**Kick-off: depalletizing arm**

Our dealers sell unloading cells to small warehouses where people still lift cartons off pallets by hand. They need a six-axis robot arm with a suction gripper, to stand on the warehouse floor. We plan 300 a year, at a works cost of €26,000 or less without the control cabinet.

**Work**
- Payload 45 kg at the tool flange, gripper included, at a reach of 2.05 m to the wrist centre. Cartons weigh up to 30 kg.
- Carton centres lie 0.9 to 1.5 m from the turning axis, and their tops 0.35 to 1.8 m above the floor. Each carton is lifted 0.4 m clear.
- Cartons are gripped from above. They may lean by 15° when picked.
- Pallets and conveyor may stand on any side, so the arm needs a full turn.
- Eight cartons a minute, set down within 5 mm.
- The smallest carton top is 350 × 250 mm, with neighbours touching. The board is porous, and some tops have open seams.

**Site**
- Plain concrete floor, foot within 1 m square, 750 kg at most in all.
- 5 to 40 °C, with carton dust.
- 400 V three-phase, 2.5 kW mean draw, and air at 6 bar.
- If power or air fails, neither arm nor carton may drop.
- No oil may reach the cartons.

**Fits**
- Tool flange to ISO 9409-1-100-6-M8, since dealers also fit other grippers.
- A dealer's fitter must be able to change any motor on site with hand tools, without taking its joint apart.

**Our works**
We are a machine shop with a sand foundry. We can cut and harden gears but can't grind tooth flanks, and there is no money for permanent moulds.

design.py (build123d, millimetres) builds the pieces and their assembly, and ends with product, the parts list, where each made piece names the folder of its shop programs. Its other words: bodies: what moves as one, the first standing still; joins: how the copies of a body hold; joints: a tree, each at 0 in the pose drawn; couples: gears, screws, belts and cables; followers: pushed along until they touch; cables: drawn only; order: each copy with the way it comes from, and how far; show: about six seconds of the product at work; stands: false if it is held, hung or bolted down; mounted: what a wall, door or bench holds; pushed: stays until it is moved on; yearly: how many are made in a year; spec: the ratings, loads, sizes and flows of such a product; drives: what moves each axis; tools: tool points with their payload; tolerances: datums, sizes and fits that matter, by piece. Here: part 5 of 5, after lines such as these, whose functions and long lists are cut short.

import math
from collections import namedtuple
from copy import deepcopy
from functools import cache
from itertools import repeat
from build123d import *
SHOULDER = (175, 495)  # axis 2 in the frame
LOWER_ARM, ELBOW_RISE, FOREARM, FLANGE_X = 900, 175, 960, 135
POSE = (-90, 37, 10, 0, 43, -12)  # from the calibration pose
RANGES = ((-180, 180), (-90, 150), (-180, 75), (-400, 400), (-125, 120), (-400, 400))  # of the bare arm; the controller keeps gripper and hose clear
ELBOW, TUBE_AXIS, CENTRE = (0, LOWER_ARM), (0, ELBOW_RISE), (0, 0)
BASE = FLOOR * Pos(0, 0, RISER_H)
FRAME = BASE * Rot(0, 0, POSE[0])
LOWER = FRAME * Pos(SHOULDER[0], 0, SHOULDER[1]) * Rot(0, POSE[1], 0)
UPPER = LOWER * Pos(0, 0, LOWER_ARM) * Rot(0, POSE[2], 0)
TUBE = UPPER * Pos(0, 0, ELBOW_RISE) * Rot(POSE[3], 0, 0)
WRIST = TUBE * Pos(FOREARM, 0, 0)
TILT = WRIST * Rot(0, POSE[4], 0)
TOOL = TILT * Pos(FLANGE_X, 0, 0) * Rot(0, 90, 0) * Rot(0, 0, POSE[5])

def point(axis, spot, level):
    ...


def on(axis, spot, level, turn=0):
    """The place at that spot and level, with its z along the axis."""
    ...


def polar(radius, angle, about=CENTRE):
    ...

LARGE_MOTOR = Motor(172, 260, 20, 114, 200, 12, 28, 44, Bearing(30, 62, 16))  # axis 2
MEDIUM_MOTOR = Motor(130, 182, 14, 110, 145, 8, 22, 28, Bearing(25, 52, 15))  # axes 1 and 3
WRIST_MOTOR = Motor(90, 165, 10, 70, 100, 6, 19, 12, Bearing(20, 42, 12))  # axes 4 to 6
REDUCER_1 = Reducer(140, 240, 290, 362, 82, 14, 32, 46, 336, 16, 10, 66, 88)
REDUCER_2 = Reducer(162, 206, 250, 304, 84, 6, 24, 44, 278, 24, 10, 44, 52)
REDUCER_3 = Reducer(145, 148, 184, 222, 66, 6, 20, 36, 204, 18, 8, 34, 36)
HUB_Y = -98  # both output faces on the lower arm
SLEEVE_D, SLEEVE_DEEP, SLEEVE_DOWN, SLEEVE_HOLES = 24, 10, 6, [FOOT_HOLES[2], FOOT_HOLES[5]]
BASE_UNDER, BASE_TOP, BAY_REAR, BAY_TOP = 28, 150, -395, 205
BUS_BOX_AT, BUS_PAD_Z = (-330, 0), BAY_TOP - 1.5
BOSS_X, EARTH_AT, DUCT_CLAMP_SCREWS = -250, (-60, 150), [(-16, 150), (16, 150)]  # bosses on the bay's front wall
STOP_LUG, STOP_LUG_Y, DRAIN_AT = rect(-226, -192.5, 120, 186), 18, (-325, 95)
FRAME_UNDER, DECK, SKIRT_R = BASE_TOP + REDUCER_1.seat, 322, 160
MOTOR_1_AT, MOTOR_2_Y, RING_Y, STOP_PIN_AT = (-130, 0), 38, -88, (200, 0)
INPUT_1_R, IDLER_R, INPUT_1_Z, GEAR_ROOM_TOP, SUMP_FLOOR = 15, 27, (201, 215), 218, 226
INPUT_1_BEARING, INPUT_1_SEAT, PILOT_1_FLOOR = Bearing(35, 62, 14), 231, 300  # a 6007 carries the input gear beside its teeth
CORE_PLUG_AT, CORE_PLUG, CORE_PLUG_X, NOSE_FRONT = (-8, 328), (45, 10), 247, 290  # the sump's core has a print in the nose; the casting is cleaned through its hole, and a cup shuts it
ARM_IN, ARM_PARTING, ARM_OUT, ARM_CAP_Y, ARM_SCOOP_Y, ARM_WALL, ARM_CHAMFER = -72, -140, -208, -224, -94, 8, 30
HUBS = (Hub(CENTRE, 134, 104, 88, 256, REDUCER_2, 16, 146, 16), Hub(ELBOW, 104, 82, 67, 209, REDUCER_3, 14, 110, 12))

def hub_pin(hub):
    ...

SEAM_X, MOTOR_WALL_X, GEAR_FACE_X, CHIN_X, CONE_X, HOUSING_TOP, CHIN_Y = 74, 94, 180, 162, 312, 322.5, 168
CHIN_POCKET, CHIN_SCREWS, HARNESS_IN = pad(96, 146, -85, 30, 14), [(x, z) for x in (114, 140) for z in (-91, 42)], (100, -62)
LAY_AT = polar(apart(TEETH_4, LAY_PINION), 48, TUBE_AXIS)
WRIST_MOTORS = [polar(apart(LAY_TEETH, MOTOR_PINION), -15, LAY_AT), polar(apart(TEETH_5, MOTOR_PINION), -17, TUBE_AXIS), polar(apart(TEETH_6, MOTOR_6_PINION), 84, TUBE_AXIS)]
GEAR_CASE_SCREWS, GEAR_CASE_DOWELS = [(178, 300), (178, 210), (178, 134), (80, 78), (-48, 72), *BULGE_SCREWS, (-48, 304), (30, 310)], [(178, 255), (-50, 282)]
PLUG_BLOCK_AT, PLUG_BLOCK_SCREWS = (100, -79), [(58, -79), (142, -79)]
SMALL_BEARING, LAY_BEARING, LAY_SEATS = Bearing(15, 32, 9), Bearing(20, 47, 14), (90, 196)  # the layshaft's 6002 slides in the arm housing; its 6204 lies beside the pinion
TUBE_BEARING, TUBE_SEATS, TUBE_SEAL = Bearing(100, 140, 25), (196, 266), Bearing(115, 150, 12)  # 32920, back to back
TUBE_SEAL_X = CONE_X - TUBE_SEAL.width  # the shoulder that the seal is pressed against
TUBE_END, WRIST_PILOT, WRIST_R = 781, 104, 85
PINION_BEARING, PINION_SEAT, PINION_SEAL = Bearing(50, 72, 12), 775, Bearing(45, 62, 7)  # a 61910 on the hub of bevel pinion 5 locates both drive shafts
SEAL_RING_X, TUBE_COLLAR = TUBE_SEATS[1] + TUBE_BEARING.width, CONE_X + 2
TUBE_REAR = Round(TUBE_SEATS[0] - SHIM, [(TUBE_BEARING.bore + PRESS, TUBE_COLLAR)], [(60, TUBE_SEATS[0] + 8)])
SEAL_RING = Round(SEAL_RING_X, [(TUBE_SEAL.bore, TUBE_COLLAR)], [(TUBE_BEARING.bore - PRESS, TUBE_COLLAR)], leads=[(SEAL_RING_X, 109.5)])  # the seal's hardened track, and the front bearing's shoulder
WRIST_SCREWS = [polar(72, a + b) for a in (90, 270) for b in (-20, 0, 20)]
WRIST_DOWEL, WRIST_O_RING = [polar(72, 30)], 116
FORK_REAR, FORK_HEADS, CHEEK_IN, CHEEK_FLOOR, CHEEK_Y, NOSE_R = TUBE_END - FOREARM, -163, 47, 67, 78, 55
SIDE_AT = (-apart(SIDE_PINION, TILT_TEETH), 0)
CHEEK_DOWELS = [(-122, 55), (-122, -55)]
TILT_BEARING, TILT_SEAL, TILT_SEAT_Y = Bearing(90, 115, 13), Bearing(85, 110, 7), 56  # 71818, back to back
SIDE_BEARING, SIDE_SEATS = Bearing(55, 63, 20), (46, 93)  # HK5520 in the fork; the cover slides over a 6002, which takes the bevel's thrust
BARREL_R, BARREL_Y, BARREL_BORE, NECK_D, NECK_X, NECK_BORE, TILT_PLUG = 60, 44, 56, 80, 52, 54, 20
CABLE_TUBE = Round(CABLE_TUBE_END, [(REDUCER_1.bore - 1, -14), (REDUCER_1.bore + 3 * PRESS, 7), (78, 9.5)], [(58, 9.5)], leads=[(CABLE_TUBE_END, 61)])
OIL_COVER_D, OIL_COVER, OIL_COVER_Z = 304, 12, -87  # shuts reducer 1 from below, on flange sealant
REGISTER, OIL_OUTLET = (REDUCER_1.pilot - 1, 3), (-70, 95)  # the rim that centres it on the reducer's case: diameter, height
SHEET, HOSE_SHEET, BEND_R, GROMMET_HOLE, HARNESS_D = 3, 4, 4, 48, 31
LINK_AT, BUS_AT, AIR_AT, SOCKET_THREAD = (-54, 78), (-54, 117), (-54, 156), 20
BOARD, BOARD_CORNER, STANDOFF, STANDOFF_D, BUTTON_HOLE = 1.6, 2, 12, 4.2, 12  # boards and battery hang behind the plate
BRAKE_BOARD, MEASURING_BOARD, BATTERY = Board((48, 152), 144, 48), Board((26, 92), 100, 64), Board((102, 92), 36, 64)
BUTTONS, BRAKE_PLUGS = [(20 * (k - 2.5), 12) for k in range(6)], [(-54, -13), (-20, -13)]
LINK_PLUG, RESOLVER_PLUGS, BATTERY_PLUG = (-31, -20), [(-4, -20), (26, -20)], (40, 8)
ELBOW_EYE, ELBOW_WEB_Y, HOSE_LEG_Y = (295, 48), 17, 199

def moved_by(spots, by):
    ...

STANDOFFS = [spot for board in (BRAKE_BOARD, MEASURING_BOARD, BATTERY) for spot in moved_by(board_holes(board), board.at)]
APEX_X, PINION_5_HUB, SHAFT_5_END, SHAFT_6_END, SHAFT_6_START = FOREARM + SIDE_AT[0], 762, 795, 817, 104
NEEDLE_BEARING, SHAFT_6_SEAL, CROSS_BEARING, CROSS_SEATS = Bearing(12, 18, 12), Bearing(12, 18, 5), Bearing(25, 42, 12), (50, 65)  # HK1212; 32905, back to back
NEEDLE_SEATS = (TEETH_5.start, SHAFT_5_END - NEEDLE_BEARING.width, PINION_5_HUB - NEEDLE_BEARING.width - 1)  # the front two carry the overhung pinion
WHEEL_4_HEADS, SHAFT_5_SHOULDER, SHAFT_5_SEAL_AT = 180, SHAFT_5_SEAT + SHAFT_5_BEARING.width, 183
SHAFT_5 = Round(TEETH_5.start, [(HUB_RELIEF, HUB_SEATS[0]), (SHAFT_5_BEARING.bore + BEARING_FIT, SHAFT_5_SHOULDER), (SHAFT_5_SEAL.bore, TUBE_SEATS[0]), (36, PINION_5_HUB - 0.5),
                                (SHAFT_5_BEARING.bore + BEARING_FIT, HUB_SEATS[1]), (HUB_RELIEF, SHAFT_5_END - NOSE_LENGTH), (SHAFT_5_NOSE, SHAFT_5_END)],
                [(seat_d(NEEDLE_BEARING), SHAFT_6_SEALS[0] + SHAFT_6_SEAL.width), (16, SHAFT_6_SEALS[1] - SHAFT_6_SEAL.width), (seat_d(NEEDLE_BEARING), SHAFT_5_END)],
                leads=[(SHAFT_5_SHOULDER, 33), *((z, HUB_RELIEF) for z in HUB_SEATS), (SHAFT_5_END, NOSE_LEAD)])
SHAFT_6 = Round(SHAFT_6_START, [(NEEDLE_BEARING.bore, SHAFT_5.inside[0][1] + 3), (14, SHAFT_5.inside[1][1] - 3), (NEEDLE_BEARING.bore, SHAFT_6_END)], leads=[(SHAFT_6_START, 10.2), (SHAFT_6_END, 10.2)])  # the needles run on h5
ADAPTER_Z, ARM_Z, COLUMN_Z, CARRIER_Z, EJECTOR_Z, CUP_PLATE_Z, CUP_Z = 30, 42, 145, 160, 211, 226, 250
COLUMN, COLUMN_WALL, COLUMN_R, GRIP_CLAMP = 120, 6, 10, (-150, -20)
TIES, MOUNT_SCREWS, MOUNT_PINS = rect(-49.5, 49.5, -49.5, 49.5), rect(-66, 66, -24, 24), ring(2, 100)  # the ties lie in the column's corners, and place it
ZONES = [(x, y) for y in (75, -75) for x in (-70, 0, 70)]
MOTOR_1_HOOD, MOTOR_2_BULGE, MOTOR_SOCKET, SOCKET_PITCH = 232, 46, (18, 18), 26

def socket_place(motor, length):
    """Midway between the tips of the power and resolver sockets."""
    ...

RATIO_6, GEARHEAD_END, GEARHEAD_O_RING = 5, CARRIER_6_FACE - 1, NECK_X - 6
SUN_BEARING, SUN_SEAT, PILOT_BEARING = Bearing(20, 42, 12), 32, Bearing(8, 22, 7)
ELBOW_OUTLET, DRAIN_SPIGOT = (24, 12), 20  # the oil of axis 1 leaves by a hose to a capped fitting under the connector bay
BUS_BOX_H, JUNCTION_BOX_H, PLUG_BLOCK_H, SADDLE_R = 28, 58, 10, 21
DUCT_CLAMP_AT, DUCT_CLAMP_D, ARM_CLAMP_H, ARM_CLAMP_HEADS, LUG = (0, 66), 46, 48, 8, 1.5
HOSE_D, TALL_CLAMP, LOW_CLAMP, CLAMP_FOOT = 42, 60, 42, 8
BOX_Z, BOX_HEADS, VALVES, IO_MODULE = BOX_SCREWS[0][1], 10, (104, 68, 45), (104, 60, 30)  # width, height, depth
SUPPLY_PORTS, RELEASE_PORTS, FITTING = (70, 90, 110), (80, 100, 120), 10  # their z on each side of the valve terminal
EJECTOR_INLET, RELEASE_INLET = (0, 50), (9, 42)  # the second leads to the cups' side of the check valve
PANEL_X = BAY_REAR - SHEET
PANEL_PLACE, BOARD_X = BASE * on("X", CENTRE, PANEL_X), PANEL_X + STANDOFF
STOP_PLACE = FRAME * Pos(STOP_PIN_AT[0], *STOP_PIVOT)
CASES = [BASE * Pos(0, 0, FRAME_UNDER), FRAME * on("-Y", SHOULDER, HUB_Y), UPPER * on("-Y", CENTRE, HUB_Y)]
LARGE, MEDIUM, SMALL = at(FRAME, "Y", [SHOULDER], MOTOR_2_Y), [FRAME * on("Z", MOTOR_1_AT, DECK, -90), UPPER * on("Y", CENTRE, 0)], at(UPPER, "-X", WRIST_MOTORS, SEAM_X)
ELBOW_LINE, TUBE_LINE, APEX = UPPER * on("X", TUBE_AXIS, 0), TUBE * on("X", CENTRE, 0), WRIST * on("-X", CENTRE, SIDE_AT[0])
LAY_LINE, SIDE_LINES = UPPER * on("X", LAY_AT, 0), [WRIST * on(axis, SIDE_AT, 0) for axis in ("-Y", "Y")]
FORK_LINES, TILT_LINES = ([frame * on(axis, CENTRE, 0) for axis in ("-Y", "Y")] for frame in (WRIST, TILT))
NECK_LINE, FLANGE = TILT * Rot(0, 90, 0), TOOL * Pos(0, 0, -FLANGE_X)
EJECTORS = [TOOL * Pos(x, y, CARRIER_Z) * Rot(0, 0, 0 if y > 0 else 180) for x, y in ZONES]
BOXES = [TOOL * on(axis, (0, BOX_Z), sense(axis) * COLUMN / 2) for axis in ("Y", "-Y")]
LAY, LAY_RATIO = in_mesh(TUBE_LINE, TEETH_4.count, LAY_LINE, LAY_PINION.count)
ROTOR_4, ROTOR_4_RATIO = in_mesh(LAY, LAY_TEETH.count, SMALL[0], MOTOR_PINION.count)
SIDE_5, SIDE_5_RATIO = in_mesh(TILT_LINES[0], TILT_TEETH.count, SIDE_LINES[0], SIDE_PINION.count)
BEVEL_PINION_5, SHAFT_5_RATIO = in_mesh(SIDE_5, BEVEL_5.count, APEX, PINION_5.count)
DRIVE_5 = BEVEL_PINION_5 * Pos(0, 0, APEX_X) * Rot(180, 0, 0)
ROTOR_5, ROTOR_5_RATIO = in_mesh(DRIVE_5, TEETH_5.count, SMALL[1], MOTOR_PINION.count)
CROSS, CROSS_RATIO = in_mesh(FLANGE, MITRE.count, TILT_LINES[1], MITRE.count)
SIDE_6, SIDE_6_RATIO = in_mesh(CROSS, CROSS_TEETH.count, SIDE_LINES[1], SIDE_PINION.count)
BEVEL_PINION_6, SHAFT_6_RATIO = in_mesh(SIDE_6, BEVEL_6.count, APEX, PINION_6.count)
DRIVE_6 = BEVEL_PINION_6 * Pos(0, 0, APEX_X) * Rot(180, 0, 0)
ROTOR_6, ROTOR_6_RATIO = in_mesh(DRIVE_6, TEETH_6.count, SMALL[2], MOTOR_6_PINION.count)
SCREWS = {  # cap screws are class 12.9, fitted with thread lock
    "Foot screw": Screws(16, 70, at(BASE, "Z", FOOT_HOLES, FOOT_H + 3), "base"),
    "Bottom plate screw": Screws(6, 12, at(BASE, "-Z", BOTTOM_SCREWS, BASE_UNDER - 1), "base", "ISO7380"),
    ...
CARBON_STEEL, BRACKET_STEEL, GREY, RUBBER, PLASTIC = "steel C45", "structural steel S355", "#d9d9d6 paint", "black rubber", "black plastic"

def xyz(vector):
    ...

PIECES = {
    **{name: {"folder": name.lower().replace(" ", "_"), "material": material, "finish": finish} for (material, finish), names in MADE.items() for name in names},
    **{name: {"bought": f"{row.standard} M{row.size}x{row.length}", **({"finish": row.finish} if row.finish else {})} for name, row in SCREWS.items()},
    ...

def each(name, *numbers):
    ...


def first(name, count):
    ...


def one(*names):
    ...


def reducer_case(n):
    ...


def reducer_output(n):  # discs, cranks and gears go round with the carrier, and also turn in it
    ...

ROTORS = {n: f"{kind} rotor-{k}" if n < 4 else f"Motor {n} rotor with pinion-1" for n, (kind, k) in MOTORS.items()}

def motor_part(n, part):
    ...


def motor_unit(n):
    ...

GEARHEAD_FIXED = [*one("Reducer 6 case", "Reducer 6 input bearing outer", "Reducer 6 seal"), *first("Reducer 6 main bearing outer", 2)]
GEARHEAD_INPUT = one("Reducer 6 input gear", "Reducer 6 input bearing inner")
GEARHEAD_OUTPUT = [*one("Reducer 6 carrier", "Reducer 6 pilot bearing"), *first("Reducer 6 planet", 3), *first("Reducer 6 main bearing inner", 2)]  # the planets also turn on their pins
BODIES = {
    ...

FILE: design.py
    "cross shaft": [*one("Cross shaft", "Cross wheel", "Cross spacer", "Mitre gear", "Mitre shim", "Mitre key", "End washer"), *first("Cross bearing inner", 2)],
    "sun 6": GEARHEAD_INPUT,
}
BODIES["rotor 1"] += one("Input bearing inner")
for name, row in SCREWS.items():
    BODIES[row.body] += first(name, len(row.places))

PRESSED = {
    "Connector plate-1": first("Standoff", len(STANDOFFS)), "Reducer 1 carrier-1": one("Cable tube"), "Oil cover-1": one("Cable tube seal"), "Reducer 1 input gear-1": one("Input bearing inner"),
    "Frame-1": one("Input bearing housing", "Core plug"), "Lower arm-1": [*first("Damper", 4), *each("Diamond pin", 4, 5)],
    "Arm housing-1": one("Dowel", "Diamond pin", "Harness bush"), "Gear case-1": ["Lay bearing outer-1", "Tube seal-1", *first("Tube bearing outer", 2)],
    "Layshaft-1": one("Lay wheel", "Small bearing inner", "Lay bearing inner"), "Forearm tube-1": ["Diamond pin-2", "Pinion seal-1", "Seal ring-1", *first("Tube bearing inner", 2)], "Wheel 4-1": one("Shaft 5 seal"),
    "Shaft 5-1": [*one("Wheel 5", "Bevel pinion 5", "Shaft bearing inner"), *first("Needle bearing cup", 3), *first("Shaft 6 seal", 2)], "Bevel pinion 5-1": one("Pinion bearing inner"),
    "Shaft 6-1": one("Wheel 6", "Bevel pinion 6"),
    "Wrist fork-1": [*first("Cover dowel", 4), *first("Side bearing cup", 2), *first("Tilt bearing outer", 2), *first("Tilt seal", 2)],
    **{f"Side pinion shaft-{k}": [f"Small bearing inner-{1 + k}"] for k in (1, 2)},
    "Tilt wheel-1": one("Tilt bearing inner"), "Trunnion-1": ["Tilt bearing inner-2", *first("Cross bearing outer", 2)], "Cross shaft-1": first("Cross bearing inner", 2),
    "Tool flange-1": ["Diamond pin-3"], "Hose arm-1": ["Dowel-2", "Diamond pin-6"],
}
# Flange sealant shuts the screwed joints that hold oil without an O-ring: oil cover, gear case, wheel 4, wrist covers, trunnions; and it seals the core plug and the bore of the seal ring
JOINS = [
    ["Riser tube-1", "Riser flange-1", "weld"], ["Riser top-1", "Riser tube-1", "weld"],  # MAG fillet welds, all round
    *[[boot, "Connector plate-1", "snap"] for boot in first("Button boot", len(BUTTONS))],
    *[[grommet, sheet, "snap"] for grommet, sheet in zip([*first("Grommet", 2), "Gripping grommet-1"], one("Shoulder cap", "Elbow cap", "Elbow bracket"))],
    # Bearing rings and keyed hubs are a light press that centres them; shoulders and keys take the loads.
    # Seals, damper sleeves, stand-offs, the bush and round dowels have their interference in their own tolerance, and are drawn at their holes' size
    *[[copy, host, "press"] for host, copies in PRESSED.items() for copy in copies],
]


# ---------------------------------------------------------------- joints and drives
def hinge(name, parent, place, level=0, **more):
    return {"name": name, "type": "hinge", "on": parent, "moves": name, "at": xyz((place * Pos(0, 0, level)).position), "axis": xyz(place.z_axis.direction), **more}


def couple(follows, drive, ratio, *between, **more):
    return {"follows": follows, "drive": drive, "ratio": ratio, "between": list(between), **more}


LINKS = ["base", "frame", "lower arm", "upper arm", "forearm", "tilt housing", "tool"]
AXES = [(FRAME, FRAME_UNDER), (LOWER * on("Y", CENTRE, 0), HUB_Y), (UPPER * on("Y", CENTRE, 0), HUB_Y), (TUBE_LINE, TUBE_SEATS[1]), (TILT_LINES[1], 0), (TOOL, 0)]
JOINTS = [
    *[hinge(f"axis {k + 1}", LINKS[k], *AXES[k], moves=LINKS[k + 1], range=[end - POSE[k] for end in RANGES[k]]) for k in range(6)],
    hinge("stop pin", "frame", STOP_PLACE * on("X", CENTRE, 0), range=[-26, 26], holds_by="load"),
    hinge("rotor 1", "frame", MEDIUM[0]), hinge("rotor 2", "frame", LARGE[0]), hinge("rotor 3", "upper arm", MEDIUM[1]),
    hinge("layshaft", "upper arm", LAY, LAY_SEATS[0]), hinge("rotor 4", "upper arm", ROTOR_4),
    hinge("side shaft 5", "forearm", SIDE_5, SIDE_SEATS[0]), hinge("shaft 5", "forearm", DRIVE_5, PINION_SEAT),
    hinge("motor 5 bearing", "upper arm", ROTOR_5), hinge("rotor 5", "motor 5 bearing", ROTOR_5),
    hinge("sun 6", "tilt housing", NECK_LINE, SUN_SEAT), hinge("cross shaft", "tilt housing", CROSS, CROSS_SEATS[0]),
    hinge("side shaft 6 cage", "forearm", SIDE_6, SIDE_SEATS[0]), hinge("side shaft 6", "side shaft 6 cage", SIDE_6, SIDE_SEATS[0]),
    hinge("shaft 6 cages", "forearm", DRIVE_6, SHAFT_5_END), hinge("shaft 6", "shaft 6 cages", DRIVE_6, SHAFT_5_END),
    hinge("motor 6 cage", "upper arm", ROTOR_6), hinge("motor 6 bearing", "motor 6 cage", ROTOR_6), hinge("rotor 6", "motor 6 bearing", ROTOR_6),
]
COUPLES = [
    couple("rotor 1", "axis 1", REDUCER_1.ratio, "Reducer 1 input gear-1", "Reducer 1 idler-1", unit=True),
    couple("rotor 2", "axis 2", REDUCER_2.ratio, "Reducer 2 input gear-1", "Reducer 2 crank-1", unit=True),
    couple("rotor 3", "axis 3", -REDUCER_3.ratio, "Reducer 3 input gear-1", "Reducer 3 crank-1", unit=True),
    couple("layshaft", "axis 4", LAY_RATIO, "Layshaft-1", "Wheel 4-1"), couple("rotor 4", "layshaft", ROTOR_4_RATIO, ROTORS[4], "Lay wheel-1"),
    couple("side shaft 5", "axis 5", -SIDE_5_RATIO, "Side pinion shaft-1", "Tilt wheel-1"), couple("shaft 5", "side shaft 5", -SHAFT_5_RATIO, "Bevel pinion 5-1", "Bevel wheel 5-1"),
    *[couple(follows, drive, ROTOR_5_RATIO, ROTORS[5], "Wheel 5-1") for follows, drive in (("motor 5 bearing", "axis 4"), ("rotor 5", "shaft 5"))],
    couple("sun 6", "axis 6", RATIO_6, "Reducer 6 input gear-1", "Reducer 6 planet-1", unit=True), couple("cross shaft", "sun 6", CROSS_RATIO, "Mitre gear-1", "Reducer 6 input gear-1"),
    *[couple(follows, drive, SIDE_6_RATIO, "Side pinion shaft-2", "Cross wheel-1") for follows, drive in (("side shaft 6 cage", "axis 5"), ("side shaft 6", "cross shaft"))],
    *[couple(follows, drive, -SHAFT_6_RATIO, "Bevel pinion 6-1", "Bevel wheel 6-1") for follows, drive in (("shaft 6 cages", "side shaft 6 cage"), ("shaft 6", "side shaft 6"))],
    *[couple(follows, drive, ROTOR_6_RATIO, ROTORS[6], "Wheel 6-1") for follows, drive in (("motor 6 cage", "axis 4"), ("motor 6 bearing", "shaft 6 cages"), ("rotor 6", "shaft 6"))],
]
# N m lasting and at peak, degrees a second. The cabinet limits each motor's current to what its gears bear.
# At full speed motors 1 to 3 turn at 4080, 4725 and 4230 rpm and give back 320, 330 and 330 V of the drives' 400 V. Their kilowatts are what they give as a mean over a cycle.
RATINGS = [(1300, 3600, 175), (3200, 8000, 175), (1250, 3100, 175), (180, 320, 250), (185, 300, 250), (90, 150, 360)]
# Motor 6 turns with axis 4 as well as with axis 5
DRIVES = [{"joint": f"axis {n}", "by": [motor_part(n, "stator"), ROTORS[n]], "rated": rated, "peak": peak, "speed": speed, "brake": True, **({"with": f"axis {n - 1}"} if n > 4 else {})}
          for n, (rated, peak, speed) in enumerate(RATINGS, 1)]


# ---------------------------------------------------------------- cables
FRAMES = dict(zip(LINKS, (BASE, FRAME, LOWER, UPPER, TUBE, TILT, TOOL)))


def spots(body, *points):
    return [(body, (FRAMES[body] * Pos(*p)).position) for p in points]


def run(corners, radii, offset=Vector()):
    """Points and directions along straight runs with round bends (one radius, or one for each), kept at an offset that turns with them."""
    ways = [(b - a).normalized() for (_, a), (_, b) in zip(corners, corners[1:])]
    through = [(corners[0][0], corners[0][1] + offset, ways[0])]
    for (body, corner), way, onward, radius in zip(corners[1:], ways, ways[1:], radii if isinstance(radii, tuple) else repeat(radii)):
        angle = way.get_angle(onward)
        if angle < 0.01:
            through.append((body, corner + offset, way))
            continue
        pivot = Axis((0, 0, 0), way.cross(onward))
        inward = way.rotate(pivot, 90)
        centre = corner - way * radius * math.tan(math.radians(angle / 2)) + inward * radius
        through += [(body, centre + (offset - inward * radius).rotate(pivot, turn), way.rotate(pivot, turn)) for turn in (0, angle / 2, angle)]
        offset = offset.rotate(pivot, angle)
    return through + [(corners[-1][0], corners[-1][1] + offset, ways[-1])]


def cable(d, finish, *runs):
    return {"d": d, "finish": finish, "through": [[body, xyz(spot), xyz(way)] for leg in runs for body, spot, way in leg]}


DUCT_X, DUCT_Z, LOOP_Y, INSIDE_Y, SADDLE_Z = -190, 72, ARM_CAP_Y - 70, ARM_OUT + ARM_WALL + ARM_CLAMP_H, DECK + SADDLE_R
RISE = [*spots("base", (DUCT_X, 0, DUCT_Z), (0, 0, DUCT_Z - 15)), *spots("frame", (0, 0, 290))]
HARNESS = [*RISE[:2], *spots("frame", (0, 0, SADDLE_Z + 19), (0, -100, SADDLE_Z), (0, LOOP_Y, SADDLE_Z), (SHOULDER[0], LOOP_Y, SHOULDER[1])),
           *spots("lower arm", (0, INSIDE_Y, 0), (0, INSIDE_Y, LOWER_ARM)), *spots("upper arm", (0, LOOP_Y, 0), (ELBOW_EYE[0], LOOP_Y, ELBOW_EYE[1]), (ELBOW_EYE[0], ELBOW_WEB_Y + 10, ELBOW_EYE[1]))]
HOSE_Z = HOUSING_TOP + HOSE_SHEET + TALL_CLAMP
HOSE = [*spots("upper arm", (80, 20, HOSE_Z), (262, 20, HOSE_Z), (465, 125, 200), (764, 125, -95)), *spots("tool", (257, -78, 50), (GRIP_CLAMP[0], -200, ADAPTER_Z - LOW_CLAMP), (GRIP_CLAMP[0], 5, ADAPTER_Z - LOW_CLAMP))]
HOSE_BENDS = (180, 900, 300, 170, 135)
POWER_REAR, SOCKET_REAR, BOARD_TOP = PANEL_X + 24, PANEL_X + 18, BOARD_X + BOARD
LINK_END, *RESOLVER_ENDS = moved_by([LINK_PLUG, *RESOLVER_PLUGS], MEASURING_BOARD.at)
GREY_CABLE, BLUE = "#8d8f92 plastic", "#1f6fe0 plastic"


def from_plate(x, spot, lane, radius, course, straight, joins):
    """From the connector plate straight out, then to a lane (y, z) of the bundle, which it joins at that x, and on along that course."""
    y, z = lane
    return [*run(spots("base", (x, *spot), (x + straight, *spot), (joins, y, DUCT_Z + z), (DUCT_X - 10, y, DUCT_Z + z)), radius)[:-1], *run(course, 60, (BASE * Pos(0, y, z)).position - BASE.position)]


def onward(leg, body, corners, radius, lead):
    """The leg, carried on from its end by the lead and then round these corners."""
    last, spot, way = leg[-1]
    return [*leg[:-1], *run([(last, spot), (body, spot + way * lead), *spots(body, *corners)], radius)]


def motor_leads(body, socket, corners, power=7):
    """Power with brake, and resolver, from a motor's two sockets."""
    leads = []
    for s, d in ((1, power), (-1, 5)):
        tip, out = ((body, (socket * Pos(s * SOCKET_PITCH / 2, 0, z)).position) for z in (0, 4 * power + 2))
        leads.append(cable(d, GREY_CABLE, run([tip, out, *spots(body, *corners(s))], 3.3 * d)))
    return leads


def under_motor_3(y, *above):
    return lambda s: [*((x, v + 4 * s, z) for x, v, z in above), (-116, y + 3.5 * s, -25), (-40, y + 3.5 * s, PLUG_BLOCK_AT[1]), (SEAM_X - PLUG_BLOCK_H, y + 3.5 * s, PLUG_BLOCK_AT[1])]


def into_housing(y):
    z = HARNESS_IN[1]
    return [(ELBOW_EYE[0], y + 16, z), (215, y, z), (140, y, z), (104, y, -77), (SEAM_X, y, -77)]


def air_tube(d, s, z, inlet, *corners):
    """From a port on the valve terminal's side s, level round these corners, and down into an ejector."""
    y, out = COLUMN / 2 + 20, corners[0][0]
    return cable(d, PLASTIC, run(spots("tool", (s * (VALVES[0] / 2 + FITTING), y, z), (s * out, y, z), *((s * u, v, z) for u, v in corners), (*inlet, z), (*inlet, CARRIER_Z - FITTING)), 3 * d + 1))


def zone_tubes(s, port, zone, supply, release):
    """The 6 mm tube that drives a zone's ejector, and the 4 mm one that senses its vacuum and blows the carton off."""
    turn = math.copysign(1, zone[1])
    inlets = moved_by([(turn * u, turn * v) for u, v in (EJECTOR_INLET, RELEASE_INLET)], zone)
    return [air_tube(6, s, SUPPLY_PORTS[port], inlets[0], *supply), air_tube(4, s, RELEASE_PORTS[port], inlets[1], *release)]


INLET_Y, RELEASE_Y, VALVE_TOP = ZONES[0][1] + EJECTOR_INLET[1], ZONES[0][1] + RELEASE_INLET[1], BOX_Z - VALVES[1] / 2 - FITTING
DRAIN_Z = FRAME_UNDER + OIL_COVER_Z - OIL_COVER - ELBOW_OUTLET[1]
CABLES = [
    cable(16, GREY_CABLE, onward(from_plate(POWER_REAR, (-108, 135), (0, 7), 52, HARNESS, 60, -272), "upper arm", into_housing(107), 50, 85)),
    cable(10, GREY_CABLE, onward(from_plate(BOARD_TOP, RESOLVER_ENDS[0], (8.5, -4), 35, HARNESS, 55, -304), "upper arm", into_housing(91), 35, 65)),
    cable(10, BLUE, onward(from_plate(SOCKET_REAR, AIR_AT, (-8.5, -4), 35, HARNESS, 50, -296), "upper arm", [(200, 222, -22), (112, 232, 70), (102, 210, 200), (108, 210, 345), (122, 88, 398), (25, 88, HOSE_Z), (25, 27, HOSE_Z), (70, 27, HOSE_Z)], (45, 75, 110, 350, 70, 45, 30, 30), 60)[:-1],
          onward(run(HOSE, HOSE_BENDS, (UPPER * Pos(0, 7, 0)).position - UPPER.position), "tool", [(-85, 85, 2), (-24, 85, 10), (-24, 85, VALVE_TOP)], 31, 60)),
    cable(8, RUBBER, onward([*run(spots("base", (*BUS_BOX_AT, BUS_PAD_Z - 8), (*BUS_BOX_AT, DUCT_Z - 9), (DUCT_X - 10, 0, DUCT_Z - 9)), 30)[:-1], *run(HARNESS, 60, Vector(0, 0, -9))],
                            "upper arm", [(215, 190, 10), (124, 208, 105), (120, 208, 340), (60, 110, 410), (-35, 75, 408), (-35, 13, 400), (40, 13, HOSE_Z), (70, 13, HOSE_Z)], (30, 80, 160, 90, 60, 26, 26, 60), 40)[:-1],
          onward(run(HOSE, HOSE_BENDS, (UPPER * Pos(0, -7, 0)).position - UPPER.position), "tool", [(-130, 55, 77), (-115, -75, 77), (-62, -75, 77)], 25, 55)),
    cable(HOSE_D, RUBBER, run(HOSE, HOSE_BENDS)),

    cable(15, GREY_CABLE, onward(from_plate(POWER_REAR, (-108, 102), (-7.5, -19.5), 48, RISE, 40, -288), "frame", [(22, 81, 355)], 46, 55)),
    cable(10, GREY_CABLE, onward(from_plate(POWER_REAR, (-100, 84), (7, -18.5), 35, RISE, 40, -320), "frame", [(6, 81, 355)], 35, 60)),
    cable(5, "#9db52a plastic", run(spots("base", (POWER_REAR, -110, 115), (-300, -110, 115), (BOSS_X - 3.2, EARTH_AT[0], 90), (BOSS_X - 3.2, EARTH_AT[0], EARTH_AT[1] - 20)), 16)),
    cable(8, GREY_CABLE, onward(from_plate(BOARD_TOP, RESOLVER_ENDS[1], (16.5, -12), 35, RISE, 50, -280), "frame", [(-8, 81, 355)], 28, 65)),
    *motor_leads("frame", MEDIUM[0] * socket_place(MEDIUM_MOTOR, MOTOR_1_HOOD), lambda s: [(-100, 105 + 8 * s, 352), (-17, 105 + 8 * s, 352)], 10),
    *motor_leads("frame", LARGE[0] * socket_place(LARGE_MOTOR, LARGE_MOTOR.length), lambda s: [(-28, 180, 470 - 13 * s), (20 + 12 * s, 105, 455 - 13 * s), (20 + 12 * s, 105, DECK + JUNCTION_BOX_H)], 15),
    *motor_leads("upper arm", MEDIUM[1] * socket_place(MEDIUM_MOTOR, MEDIUM_MOTOR.length), lambda s: [(-112, 126 + 3.5 * s, -28), *under_motor_3(126)(s)[1:]]),
    *[lead for place, y, above in zip(SMALL, (109, 92, 75), ([(-139, 125, 180), (-134, 109, 30)], [(-134, 92, 30)], [(-139, 30, 180), (-134, 75, 30)]))
      for lead in motor_leads("upper arm", place * socket_place(WRIST_MOTOR, WRIST_MOTOR.length), under_motor_3(y, *above))],
    cable(6, GREY_CABLE, run(spots("base", (SOCKET_REAR, *LINK_AT), (-345, *LINK_AT), (-345, *LINK_END), (BOARD_TOP, *LINK_END)), 20)),
    cable(6, GREY_CABLE, run(spots("base", (SOCKET_REAR, *BUS_AT), (BUS_BOX_AT[0], *BUS_AT), (BUS_BOX_AT[0], -10, 160), (BUS_BOX_AT[0], -10, BUS_PAD_Z - 8)), 20)),
    *[cable(d, GREY_CABLE, run(spots("base", (POWER_REAR, y, 151), (x, y, 151), (x, *plug), (BOARD_TOP, *plug)), 3.3 * d))
      for d, x, y, plug in zip((6, 8), (-316, -300), (-92, -108), moved_by(BRAKE_PLUGS, BRAKE_BOARD.at))],
    *[cable(1.6, finish, run(spots("base", (BOARD_X + 19, BATTERY.at[0], v + s), (-350, BATTERY.at[0], v + s), (-350, u, v + s), (BOARD_TOP, u, v + s)), 8))
      for u, v in moved_by([BATTERY_PLUG], MEASURING_BOARD.at) for s, finish in ((-1, "red plastic"), (1, PLASTIC))],
    cable(8, GREY_CABLE, run(spots("tool", (62, -75, 77), (135, -75, 77), (135, 85, 45), (70, 85, 22), (24, 85, 22), (24, 85, VALVE_TOP)), 25)),
    *zone_tubes(1, 0, ZONES[2], [(112, INLET_Y)], [(110, RELEASE_Y)]), *zone_tubes(1, 1, ZONES[4], [(86, -INLET_Y)], [(80, -RELEASE_Y)]), *zone_tubes(1, 2, ZONES[5], [(100, -85)], [(84, -85)]),
    *zone_tubes(-1, 0, ZONES[1], [(86, INLET_Y)], [(80, RELEASE_Y)]), *zone_tubes(-1, 1, ZONES[0], [(112, INLET_Y)], [(100, RELEASE_Y)]), *zone_tubes(-1, 2, ZONES[3], [(84, -70)], [(100, -85)]),
    cable(10, "clear", run(spots("base", (OIL_OUTLET[0] - ELBOW_OUTLET[0], OIL_OUTLET[1], DRAIN_Z), (*DRAIN_AT, DRAIN_Z), (*DRAIN_AT, BASE_UNDER + DRAIN_SPIGOT)), 33)),
]


# ---------------------------------------------------------------- order of assembly
def way(place, axis="Z"):
    return xyz((place * on(axis, CENTRE, 0)).z_axis.direction)


def put(place, axis, travel, *copies):
    """One step for each copy, or for each list of copies, from that side."""
    return [{"put": copy if isinstance(copy, list) else [copy], "from": way(place, axis), "travel": travel} for copy in copies]


def put_by(copy, frame, *moves):
    return [{"put": [copy], "path": [xyz((frame * Pos(*move)).position - frame.position) for move in moves]}]


def tighten(name, *numbers):
    row = SCREWS[name]
    numbers = numbers or range(1, len(row.places) + 1)
    return put(row.places[numbers[0] - 1], "Z", row.length + 60, each(name, *numbers))


def group(name, start, *steps):
    return [{"group": name, "steps": [{"put": start if isinstance(start, list) else [start]}, *(step for run in steps for step in run)]}]


def bearing(name, k):
    return [f"{name} bearing {member}-{k}" for member in (("cup", "cage") if name in ("Side", "Needle") else ("outer", "inner"))]


def fit_reducer(n):
    return [*group(f"reducer {n}", [*reducer_case(n), *reducer_output(n)], put(CASES[n - 1], "-Z", 120, f"Reducer {n} O-ring-1")),
            *put(CASES[n - 1], "Z", 250, f"@reducer {n}"), *tighten(f"Reducer {n} screw")]


def fit_motor(n, place, screws):
    gear = [*put(place, "-Z", 60, f"Reducer {n} input gear-1"), *put(place, "-X", 60, f"Set screw-{n}")] if n < 4 else []
    support = put(place, "-Z", 60, bearing("Input", 1)) if n == 1 else []
    return [*group(f"motor {n}", motor_unit(n), put(place, "-Z", 160, motor_part(n, "O-ring")), gear, support), *put(place, "Z", 350, f"@motor {n}"), *screws]


def fit_cheek(k, cover, line):
    """The outer bearing of a side shaft is pressed on by its inner ring; its shim follows, and the cover slides over both."""
    return [*put(line, "Z", 120, bearing("Small", 1 + k), f"Side shim-{k}", each("Cover dowel", 2 * cover - 1, 2 * cover), f"Wrist cover-{cover}"), *tighten("Wrist cover screw", *range(8 * cover - 7, 8 * cover + 1))]


ORDER = [
    {"put": one("Riser flange")}, *put(BASE, "Z", 100, "Riser tube-1", "Riser top-1", first("Guide sleeve", 2)),
    *group("foot", "Base-1", fit_reducer(1), group("frame", "Frame-1", put(FRAME, "-Z", 80, "Stop pin-1", one("Frame inner O-ring", "Frame outer O-ring")), put(FRAME, "X", 120, "Stop pin screw-1", "Core plug-1")),
           put(FRAME, "Z", 200, "Cable tube-1", "@frame"), tighten("Frame screw"),
           group("oil cover", "Oil cover-1", put(BASE, "Z", 30, "Cable tube seal-1"), put(BASE, "-Z", 30, "Drain elbow-1")), put(BASE, "-Z", 150, "@oil cover"), tighten("Oil cover screw"),
           put(BASE, "-Z", 60, "Drain fitting-1", "Bottom plate-1"), tighten("Bottom plate screw")),
    *put(BASE, "Z", 100, "@foot", first("Foot washer", 6)), *tighten("Foot screw"),
    *group("connector panel", "Connector plate-1", put(BASE, "-X", 60, first("Standoff", len(STANDOFFS)), first("Button boot", len(BUTTONS)), "Power socket-1", [*first("Signal socket", 2), "Air inlet-1"]),
           tighten("Power socket screw"), put(BASE, "X", 60, first("Power socket nut", 4), first("Socket nut", 3), one("Brake release board", "Measuring board", "Backup battery")), tighten("Board screw")),
    *put_by("Duct clamp-1", BASE, (-40, 0, 0), (0, 0, 17), (-160, 0, 0)), *tighten("Duct clamp screw"), *put(BASE, "-X", 200, "Earth lug-1"), *tighten("Earth screw"),
    *put(BASE, "-X", 100, "@connector panel"), *tighten("Connector plate screw"), *put(BASE, "Z", 60, "Bus box-1"), *tighten("Bus box screw"),
    *put(FRAME, "Z", 100, "Input bearing housing-1", "Junction box-1", "Harness saddle-1"), *tighten("Junction box screw"), *tighten("Saddle screw"),
    *fit_motor(1, MEDIUM[0], tighten("Motor 1 screw")), *fit_reducer(2), *fit_motor(2, LARGE[0], tighten("Motor 2 screw")), *put(FRAME, "Y", 60, first("Oil plug", 2), first("Painted plug", 2)),
    *group("lower arm", "Lower arm-1", put(LOWER, "Y", 60, first("Damper", 4), each("Diamond pin", 4, 5)), put(LOWER, "X", 60, "Bumper-1"), tighten("Bumper screw"),
           put(LOWER, "Y", 200, "Arm clamp-1"), tighten("Arm clamp screw")),
    *put(LOWER, "-Y", 200, "@lower arm"), *tighten("Shoulder hub screw"),
    *group("elbow", "Arm housing-1", fit_reducer(3), put(UPPER, "Y", 60, first("Taper plug", 2)), fit_motor(3, MEDIUM[1], tighten("Motor 3 screw")),
           put(UPPER, "X", 150, one("Dowel", "Diamond pin"), "Harness bush-1")),
    *put(UPPER, "Y", 300, "@elbow"), *tighten("Elbow hub screw"),
    # A sleeve over the pinion presses the layshaft's front bearing home by its outer ring. The rear bearing slides into the arm housing with the whole unit, up to its shim.
    # Wheel 4 passes the layshaft's collar off centre, and then moves into mesh. Shaft 5's O-ring is laid into the bevel pinion, past the keyway, and the shaft's nose enters it.
    *group("tube unit", "Gear case-1", group("layshaft", "Layshaft-1", put(LAY, "Z", 30, "Support washer-1", bearing("Lay", 1))), put(UPPER, "-X", 60, "@layshaft"),
           group("tube", "Forearm tube-1", put(UPPER, "-X", 140, "Seal ring-1")), put(UPPER, "X", 200, bearing("Tube", 2), "Tube seal-1", "@tube"), put(UPPER, "-X", 140, bearing("Tube", 1), "Tube shim-1"), put_by("Wheel 4-1", UPPER, (-18, 0, 0), (0, -5, -5), (-100, 0, 0)), tighten("Wheel 4 screw"),
           put(UPPER, "-X", 60, "Shaft 5 seal-1"), put(UPPER, "X", 60, "Pinion seal-1"),
           group("drive shafts", "Shaft 5-1", put(DRIVE_5, "X", 30, "Pinion 5 key-1"), put(DRIVE_5, "-Z", 750, "Shaft 6-1", "Shaft 6 seal-1", bearing("Needle", 1)),
                 put(DRIVE_5, "Z", 90, "Shaft 6 seal-2", bearing("Needle", 3), bearing("Needle", 2), "Thrust washer-2", "Shaft 6 shim-2"), put(DRIVE_6, "X", 30, "Shaft 6 key-2"),
                 group("pinion 5", "Bevel pinion 5-1", put(DRIVE_5, "-Z", 40, "Pinion 5 shim-1", bearing("Pinion", 1), "Shaft 5 O-ring-1")), put(DRIVE_5, "Z", 80, "@pinion 5", "Bevel pinion 6-1"), tighten("Pinion 6 screw")),
           put(UPPER, "X", 750, "@drive shafts", first("Retainer washer", 3)), tighten("Retainer screw"), put(UPPER, "-X", 100, bearing("Shaft", 1)),
           put(DRIVE_5, "X", 150, "Wheel 5 key-1"), put(UPPER, "-X", 100, "Wheel 5-1", "Thrust washer-1", "Shaft 6 shim-1"),
           put(DRIVE_6, "X", 150, "Shaft 6 key-1"), put(UPPER, "-X", 60, "Wheel 6-1", "Wheel 6 washer-1"), tighten("Wheel 6 screw"),
           put(LAY, "X", 5, "Layshaft key-1"), put(UPPER, "-X", 60, "Lay wheel-1", bearing("Small", 1))),
    *put(UPPER, "X", 200, "Lay shim-1", "@tube unit"), *tighten("Gear case screw"), *put(UPPER, "X", 120, each("Oil plug", 3, 4), "Diamond pin-2"),
    # Tilt wheel and trunnion take their bearings on the bench, by the inner ring. Each goes into its cheek by the outer ring: under three pins through the wheel, or a sleeve over the trunnion.
    *group("wrist", "Wrist fork-1", *[put(line, "Z", 80, f"Tilt seal-{k}", bearing("Side", k)) for k, line in enumerate(FORK_LINES, 1)],
           group("tilt housing", "Tilt housing-1", group("reducer 6", [*GEARHEAD_FIXED, *GEARHEAD_INPUT, *GEARHEAD_OUTPUT], put(TILT, "-X", 60, "Reducer 6 O-ring-1")), put(TILT, "X", 100, "@reducer 6"),
                 tighten("Reducer 6 screw"), put(TILT, "X", 40, "Tool flange-1"), tighten("Tool flange screw"), put(TILT, "-X", 40, "Access plug-1")),
           put(TILT, "X", 200, "@tilt housing"), group("tilt wheel", "Tilt wheel-1", put(TILT, "Y", 60, "Tilt shim-1", bearing("Tilt", 1))), put(TILT, "-Y", 100, "@tilt wheel"), tighten("Trunnion screw", *range(1, 13)),
           group("trunnion", "Trunnion-1", put(CROSS, "-Z", 60, "Tilt shim-2", bearing("Tilt", 2), bearing("Cross", 1)), put(CROSS, "Z", 100, "Cross spacer-1", bearing("Cross", 2)),
                 group("cross shaft", "Cross shaft-1", put(CROSS, "X", 30, "Mitre key-1"), put(CROSS, "-Z", 60, "Mitre gear-1"), tighten("Mitre screw"), put(CROSS, "Z", 60, "Mitre shim-1")),
                 put(CROSS, "-Z", 100, "@cross shaft")),
           put(TILT, "Y", 120, "@trunnion"), tighten("Trunnion screw", *range(13, 25)), put(TILT, "Y", 60, "Cross wheel-1", "End washer-1"), tighten("Cross wheel screw"),
           # Bevel wheel 5 is held through the fork's open root while its screws draw it on to the shaft; bevel wheel 6 passes through its bearing.
           put_by("Bevel wheel 5-1", WRIST, (0, 29, 0), (-150, 0, 0)), put(SIDE_5, "Z", 120, "Side pinion shaft-1"), tighten("Bevel wheel 5 screw"), fit_cheek(1, 2, SIDE_LINES[0]),
           group("side shaft 6", "Side pinion shaft-2", put(SIDE_6, "-Z", 30, "Bevel wheel 6-1"), tighten("Bevel wheel 6 screw")), put(SIDE_6, "Z", 120, "@side shaft 6"), fit_cheek(2, 1, SIDE_LINES[1]),
           put(WRIST, "Z", 60, "Taper plug-3"), put(WRIST, "-Z", 60, "Taper plug-4"), put(WRIST, "-X", 30, "Wrist O-ring-1")),
    *put(WRIST, "X", 100, "@wrist"), *[step for k, (_, z) in enumerate(WRIST_SCREWS, 1) for step in put_by(f"Wrist screw-{k}", WRIST, (40, 0, 0), (0, 0, 1.5 * z))],
    *[step for k, place in enumerate(SMALL) for step in fit_motor(4 + k, place, tighten("Wrist motor screw", *range(4 * k + 1, 4 * k + 5)))],
    *put(UPPER, "-X", 250, "Plug block-1"), *tighten("Plug block screw"), *put(UPPER, "-X", 320, "Motor cover-1"), *tighten("Motor cover screw"),
    *put(UPPER, "Y", 80, "Chin plate-1"), *tighten("Chin plate screw"), *put_by("Elbow bracket-1", UPPER, (20, 0, 0), (0, 0, -150)), *tighten("Elbow bracket screw"), *put(UPPER, "Y", 200, "Gripping grommet-1"),
    *put(LOWER, "-Y", 60, one("Shoulder cap", "Elbow cap"), first("Grommet", 2)), *tighten("Cap screw"),
    *put(UPPER, "Z", 200, "Hose bracket-1", [*first("Hose clamp", 2), "Hose collar-1"]), *tighten("Hose bracket screw"), *tighten("Hose clamp screw"),
    *put(TOOL, "Z", 60, "Diamond pin-3", "Gripper adapter-1"), *tighten("Adapter screw"),
    *group("gripper", "Hose arm-1", put(TOOL, "-Z", 60, "Dowel-2", "Diamond pin-6", "Gripper hose clamp-1"), tighten("Gripper clamp screw"), put(TOOL, "Z", 30, first("Clamp nut", 2)),
           put(TOOL, "Z", 100, "Gripper column-1", "Ejector carrier-1"), tighten("Tie screw"),
           *[[*put(box, "Z", 100, name), *tighten("Box screw", 2 * k + 1, 2 * k + 2)] for k, (box, name) in enumerate(zip(BOXES, one("Valve terminal", "IO module")))],
           put(TOOL, "Z", 80, first("Ejector", 6), first("Ejector O-ring", 12), "Cup plate-1"), tighten("Ejector screw"), put(TOOL, "Z", 60, first("Suction cup", 12), first("Hollow screw", 12))),
    *put(TOOL, "Z", 60, "@gripper"), *[step for k, spot in enumerate(MOUNT_SCREWS, 1) for step in put_by(f"Gripper screw-{k}", TOOL, (0, 0, -22), (*(3 * v for v in spot), 0))],
]


# ---------------------------------------------------------------- tolerances
def located(axis, spots, level, zone, size="H7"):
    return [{"at": xyz(point(axis, spot, level)), "size": size, "position": zone} for spot in spots]


def journal(piece, step, levels, zone, size="js6"):
    """That outside step of a turned piece."""
    return [feature for level in levels for feature in located("Z", [(piece.outside[step][0] / 2, 0)], level, zone, size)]


def held_at(axis, spot, level, band):
    return [{"at": xyz(point(axis, spot, level)), "place": band}]


def drawing(axis, face, level, bores, deep, *features):
    """Datum A is the joint face, at that spot and level; B and C are the bores that locate the piece on it."""
    return {"general": "ISO 2768-mK", "datums": [xyz(point(axis, face, level)), *(xyz(point(axis, spot, level + deep)) for spot in bores)], "features": [feature for row in features for feature in row]}


DOWEL_ZONE, GEAR_ZONE, PILOT_ZONE, SLEEVE_ZONE, FACE_BAND, LENGTH_BAND = 0.03, 0.03, 0.05, 0.2, 0.05, 0.1
LINK_ZONE = 0.15  # calibration takes out what is left of a link's length
GEAR_FACE, CHEEK_FACE = (185, 232), polar(90, 0)
TOLERANCES = {
    "Riser top": drawing("Z", (200, 0), 0, SLEEVE_HOLES, -3, located("Z", SLEEVE_HOLES, -3, SLEEVE_ZONE)),
    "Base": drawing("Z", (180, 0), BASE_TOP, [CENTRE], -15, located("Z", [CENTRE], BASE_TOP - 15, PILOT_ZONE), located("Z", SLEEVE_HOLES[:1], 5, SLEEVE_ZONE)),
    "Oil cover": drawing("Z", (100, 0), 0, [CENTRE], 1, located("Z", [CENTRE], -5, PILOT_ZONE, "H8")),
    "Cable tube": drawing("Z", (36, 0), CABLE_TUBE.outside[1][1], [], 0, journal(CABLE_TUBE, 1, [0], PILOT_ZONE), journal(CABLE_TUBE, 0, [OIL_COVER_Z - 2], PILOT_ZONE, "h8")),
    # The way of the input gear is cut with the pilot of axis 1, and motor 1's pilot is zeroed on it.
    "Frame": drawing("Z", (0, 125), FRAME_UNDER, [CENTRE], 5, located("Z", [CENTRE], FRAME_UNDER + 5, PILOT_ZONE), located("Z", [MOTOR_1_AT], GEAR_ROOM_TOP + 4, PILOT_ZONE, "H8"), located("Z", [MOTOR_1_AT], DECK - 8, PILOT_ZONE),
                     located("Y", [SHOULDER], HUB_Y + REDUCER_2.seat + 15, PILOT_ZONE), located("Y", [SHOULDER], MOTOR_2_Y - 10, PILOT_ZONE), held_at("Y", polar(148, 0, SHOULDER), HUB_Y + REDUCER_2.seat, FACE_BAND),
                     located("X", [CORE_PLUG_AT], CORE_PLUG_X + 5, SLEEVE_ZONE, "H8")),
    "Input bearing housing": drawing("Z", (48, 0), PILOT_1_FLOOR, [], 0, located("Z", [CENTRE], INPUT_1_SEAT + 7, GEAR_ZONE, "JS7")),
    # Both reducer seats are cut in one holding, with their floors in one plane.
    "Lower arm": drawing("Y", (0, -92), HUB_Y, [CENTRE, ELBOW], 2, located("Y", [CENTRE, ELBOW], HUB_Y + 2, LINK_ZONE), located("Y", [hub_pin(hub) for hub in HUBS], HUB_Y - 5, LINK_ZONE),
                         held_at("Y", polar(68, 90, ELBOW), HUB_Y, FACE_BAND)),
    "Arm housing": drawing("X", GEAR_FACE, GEAR_FACE_X, GEAR_CASE_DOWELS, -5, located("X", GEAR_CASE_DOWELS, GEAR_FACE_X - 5, PILOT_ZONE), located("X", WRIST_MOTORS, SEAM_X + 6, PILOT_ZONE),
                           located("X", [LAY_AT], LAY_SEATS[0] + 4, PILOT_ZONE, "JS7"), located("Y", [CENTRE], HUB_Y + REDUCER_3.seat + 15, PILOT_ZONE), located("Y", [CENTRE], -12, PILOT_ZONE),
                           held_at("Y", (-109, 0), HUB_Y + REDUCER_3.seat, FACE_BAND)),
    "Gear case": drawing("X", GEAR_FACE, GEAR_FACE_X, GEAR_CASE_DOWELS, 5, located("X", GEAR_CASE_DOWELS, GEAR_FACE_X + 5, DOWEL_ZONE), located("X", [TUBE_AXIS], TUBE_SEATS[0] + 12, GEAR_ZONE, "JS7"),
                         located("X", [TUBE_AXIS], TUBE_SEATS[1] + 12, GEAR_ZONE, "JS7"), located("X", [LAY_AT], LAY_SEATS[1] + 7, GEAR_ZONE, "JS7"), located("X", [TUBE_AXIS], TUBE_SEAL_X + 6, PILOT_ZONE, "H8"),
                         held_at("X", polar(66, 0, TUBE_AXIS), TUBE_SEATS[1], LENGTH_BAND), held_at("X", polar(73, 0, TUBE_AXIS), TUBE_SEAL_X, LENGTH_BAND)),
    "Forearm tube": drawing("Z", (72, 0), TUBE_END, [CENTRE, *WRIST_DOWEL], -5, located("Z", WRIST_DOWEL, TUBE_END - 5, DOWEL_ZONE), located("Z", [CENTRE], PINION_SEAT + 6, GEAR_ZONE, "JS7"),
                            journal(TUBE_REAR, 0, [TUBE_SEATS[0] + 12], GEAR_ZONE), located("Z", [CENTRE], TUBE_SEATS[0] + 4, GEAR_ZONE), held_at("Z", (54, 0), TUBE_COLLAR, LENGTH_BAND), held_at("Z", (34, 0), PINION_SEAT, LENGTH_BAND)),
    "Seal ring": drawing("Z", (53, 0), TUBE_COLLAR, [CENTRE], -6, journal(SEAL_RING, 0, [TUBE_SEAL_X + 2], PILOT_ZONE, "h8"), held_at("Z", (53, 0), SEAL_RING_X, LENGTH_BAND)),
    "Shaft 5": drawing("Z", (12, 0), SHAFT_5.end, [CENTRE], -6, located("Z", [CENTRE], NEEDLE_SEATS[0] + 6, GEAR_ZONE, "H6"), located("Z", [CENTRE], NEEDLE_SEATS[1] + 6, GEAR_ZONE, "H6"),
                       held_at("Z", (12, 0), SHAFT_5.start, LENGTH_BAND), held_at("Z", (16, 0), SHAFT_5_SHOULDER, LENGTH_BAND)),
    "Shaft 6": drawing("Z", (4, 0), SHAFT_6.end, [], 0, journal(SHAFT_6, 0, [z + 6 for z in NEEDLE_SEATS[:2]], GEAR_ZONE, "h5"), held_at("Z", (4, 0), SHAFT_6.start, LENGTH_BAND)),
    "Wrist fork": drawing("X", (72, 0), FORK_REAR, [CENTRE, *WRIST_DOWEL], 5, located("X", [CENTRE, *WRIST_DOWEL], FORK_REAR + 5, DOWEL_ZONE),
                          *(row for s in (1, -1) for row in (located("Y", CHEEK_DOWELS, s * (CHEEK_Y - 3), DOWEL_ZONE), located("Y", [CENTRE, SIDE_AT], s * (TILT_SEAT_Y + 5), GEAR_ZONE, "JS7")))),
    "Wrist cover": drawing("Y", CHEEK_FACE, CHEEK_Y, CHEEK_DOWELS[:1], 3, located("Y", CHEEK_DOWELS[:1], CHEEK_Y + 3, DOWEL_ZONE), located("Y", [SIDE_AT], SIDE_SEATS[1] + 4, GEAR_ZONE, "JS7")),
    "Tilt housing": drawing("Y", (0, -50), BARREL_Y, [CENTRE], -4, located("Y", [CENTRE], 4 - BARREL_Y, GEAR_ZONE), located("X", [CENTRE], NECK_X - 6, GEAR_ZONE), held_at("X", (0, 30), NECK_X, 0.03)),
}


def pose(*angles, seconds):
    return {"move": {f"axis {n}": angle for n, angle in enumerate(angles, 1)}, "seconds": seconds}


SUCTION = {"of": "air", "bar": 0.7, "in": xyz((TOOL * Pos(0, 37.5, CUP_Z - 5)).position), "out": xyz((EJECTORS[1] * Pos(0, -66, 12)).position), "bore": 5}  # from a cup to its ejector's silencer; the 0.7 bar is a vacuum

product = {
    "name": "Six-axis depalletizing robot arm with suction gripper",
    "yearly": 300,
    "pieces": PIECES,
    "bodies": BODIES,
    "joins": JOINS,
    "joints": JOINTS,
    "couples": COUPLES,
    "followers": [{"joint": "stop pin", "between": ["Stop pin-1", "Base-1"], "pushed": True}],  # once past the lug it falls back by its weight
    "drives": DRIVES,
    "tools": [{"on": "Suction cup-4", "at": xyz((TOOL * Pos(0, 37.5, CUP_Z - 18)).position), "payload_kg": 33}],  # 45 kg at the flange, less the gripper
    # Supply, from the cabinet through the sockets on the connector plate:
    # - six drive outputs, 400 V; at peak 24, 52 and 20 A for motors 1 to 3 (lastingly 9, 21 and 9 A, at 1.3, 1.15 and 1.3 N m/A), and 8 A for each wrist motor.
    #   Motor 2 has the power socket's 70 A contacts, and motors 1 and 3 its 40 A contacts.
    #   Motor 2 has a 15 mm cable of 4 mm2, motor 1 a 10 mm cable of 1.5 mm2, both by way of the junction box.
    #   The 16 mm cable goes to the plug block, with 1.5 mm2 for motor 3 and 0.75 mm2 for each wrist motor.
    # - earth: a core in each of these, to its motor's case, and the green-yellow wire from the socket's earth contact to its own screw in the base.
    # - brakes, 24 V 4 A: from the cabinet's two safety contactors in series, power socket, 6 mm cable, brake release board, and back by the 8 mm cable into the motors' power cables.
    #   The release buttons have a supply of their own in that cable, which a key switch in the cabinet makes live only for service.
    # - resolvers: the measuring board, 24 V 0.2 A from the link socket and 7.2 V from its battery, by the 8 and 10 mm signal cables and a 5 mm lead to each motor.
    # - gripper, 24 V 1 A with the fieldbus: bus socket, bus box, 8 mm cable, I/O module, valve terminal. Air at 6 bar: inlet, blue line, supply valves, six 6 mm tubes, ejectors.
    #   A 4 mm tube joins each zone's cups to its vacuum switch and its blow-off valve, which lets the carton go.
    # The cabinet fuses each rail. Its two-channel stop circuit cuts the drives and the brakes' supply; the ejectors' check valves keep the carton.
    "cables": CABLES,
    "order": ORDER,
    "show": [pose(0, -24, -2, 0, 26, 0, seconds=0.8), pose(180, -24, -2, 0, 26, 90, seconds=1.5), pose(180, -2, -12, 25, 2, 70, seconds=0.8),
             pose(180, -26, -8, 0, 34, 90, seconds=0.8), pose(0, -24, -2, 0, 26, 0, seconds=1.5), pose(0, 0, 0, 0, 0, 0, seconds=0.8)],
    "tolerances": TOLERANCES,
    "stands": False,
    "mounted": one("Riser flange"),
    "spec": {"grams": 680000, "watts": 2500, "mates": [["Tool flange-1", "PCD 100"]], "flows": [SUCTION]},  # arm 425 kg; riser 243 kg and gripper 12 kg estimated
}
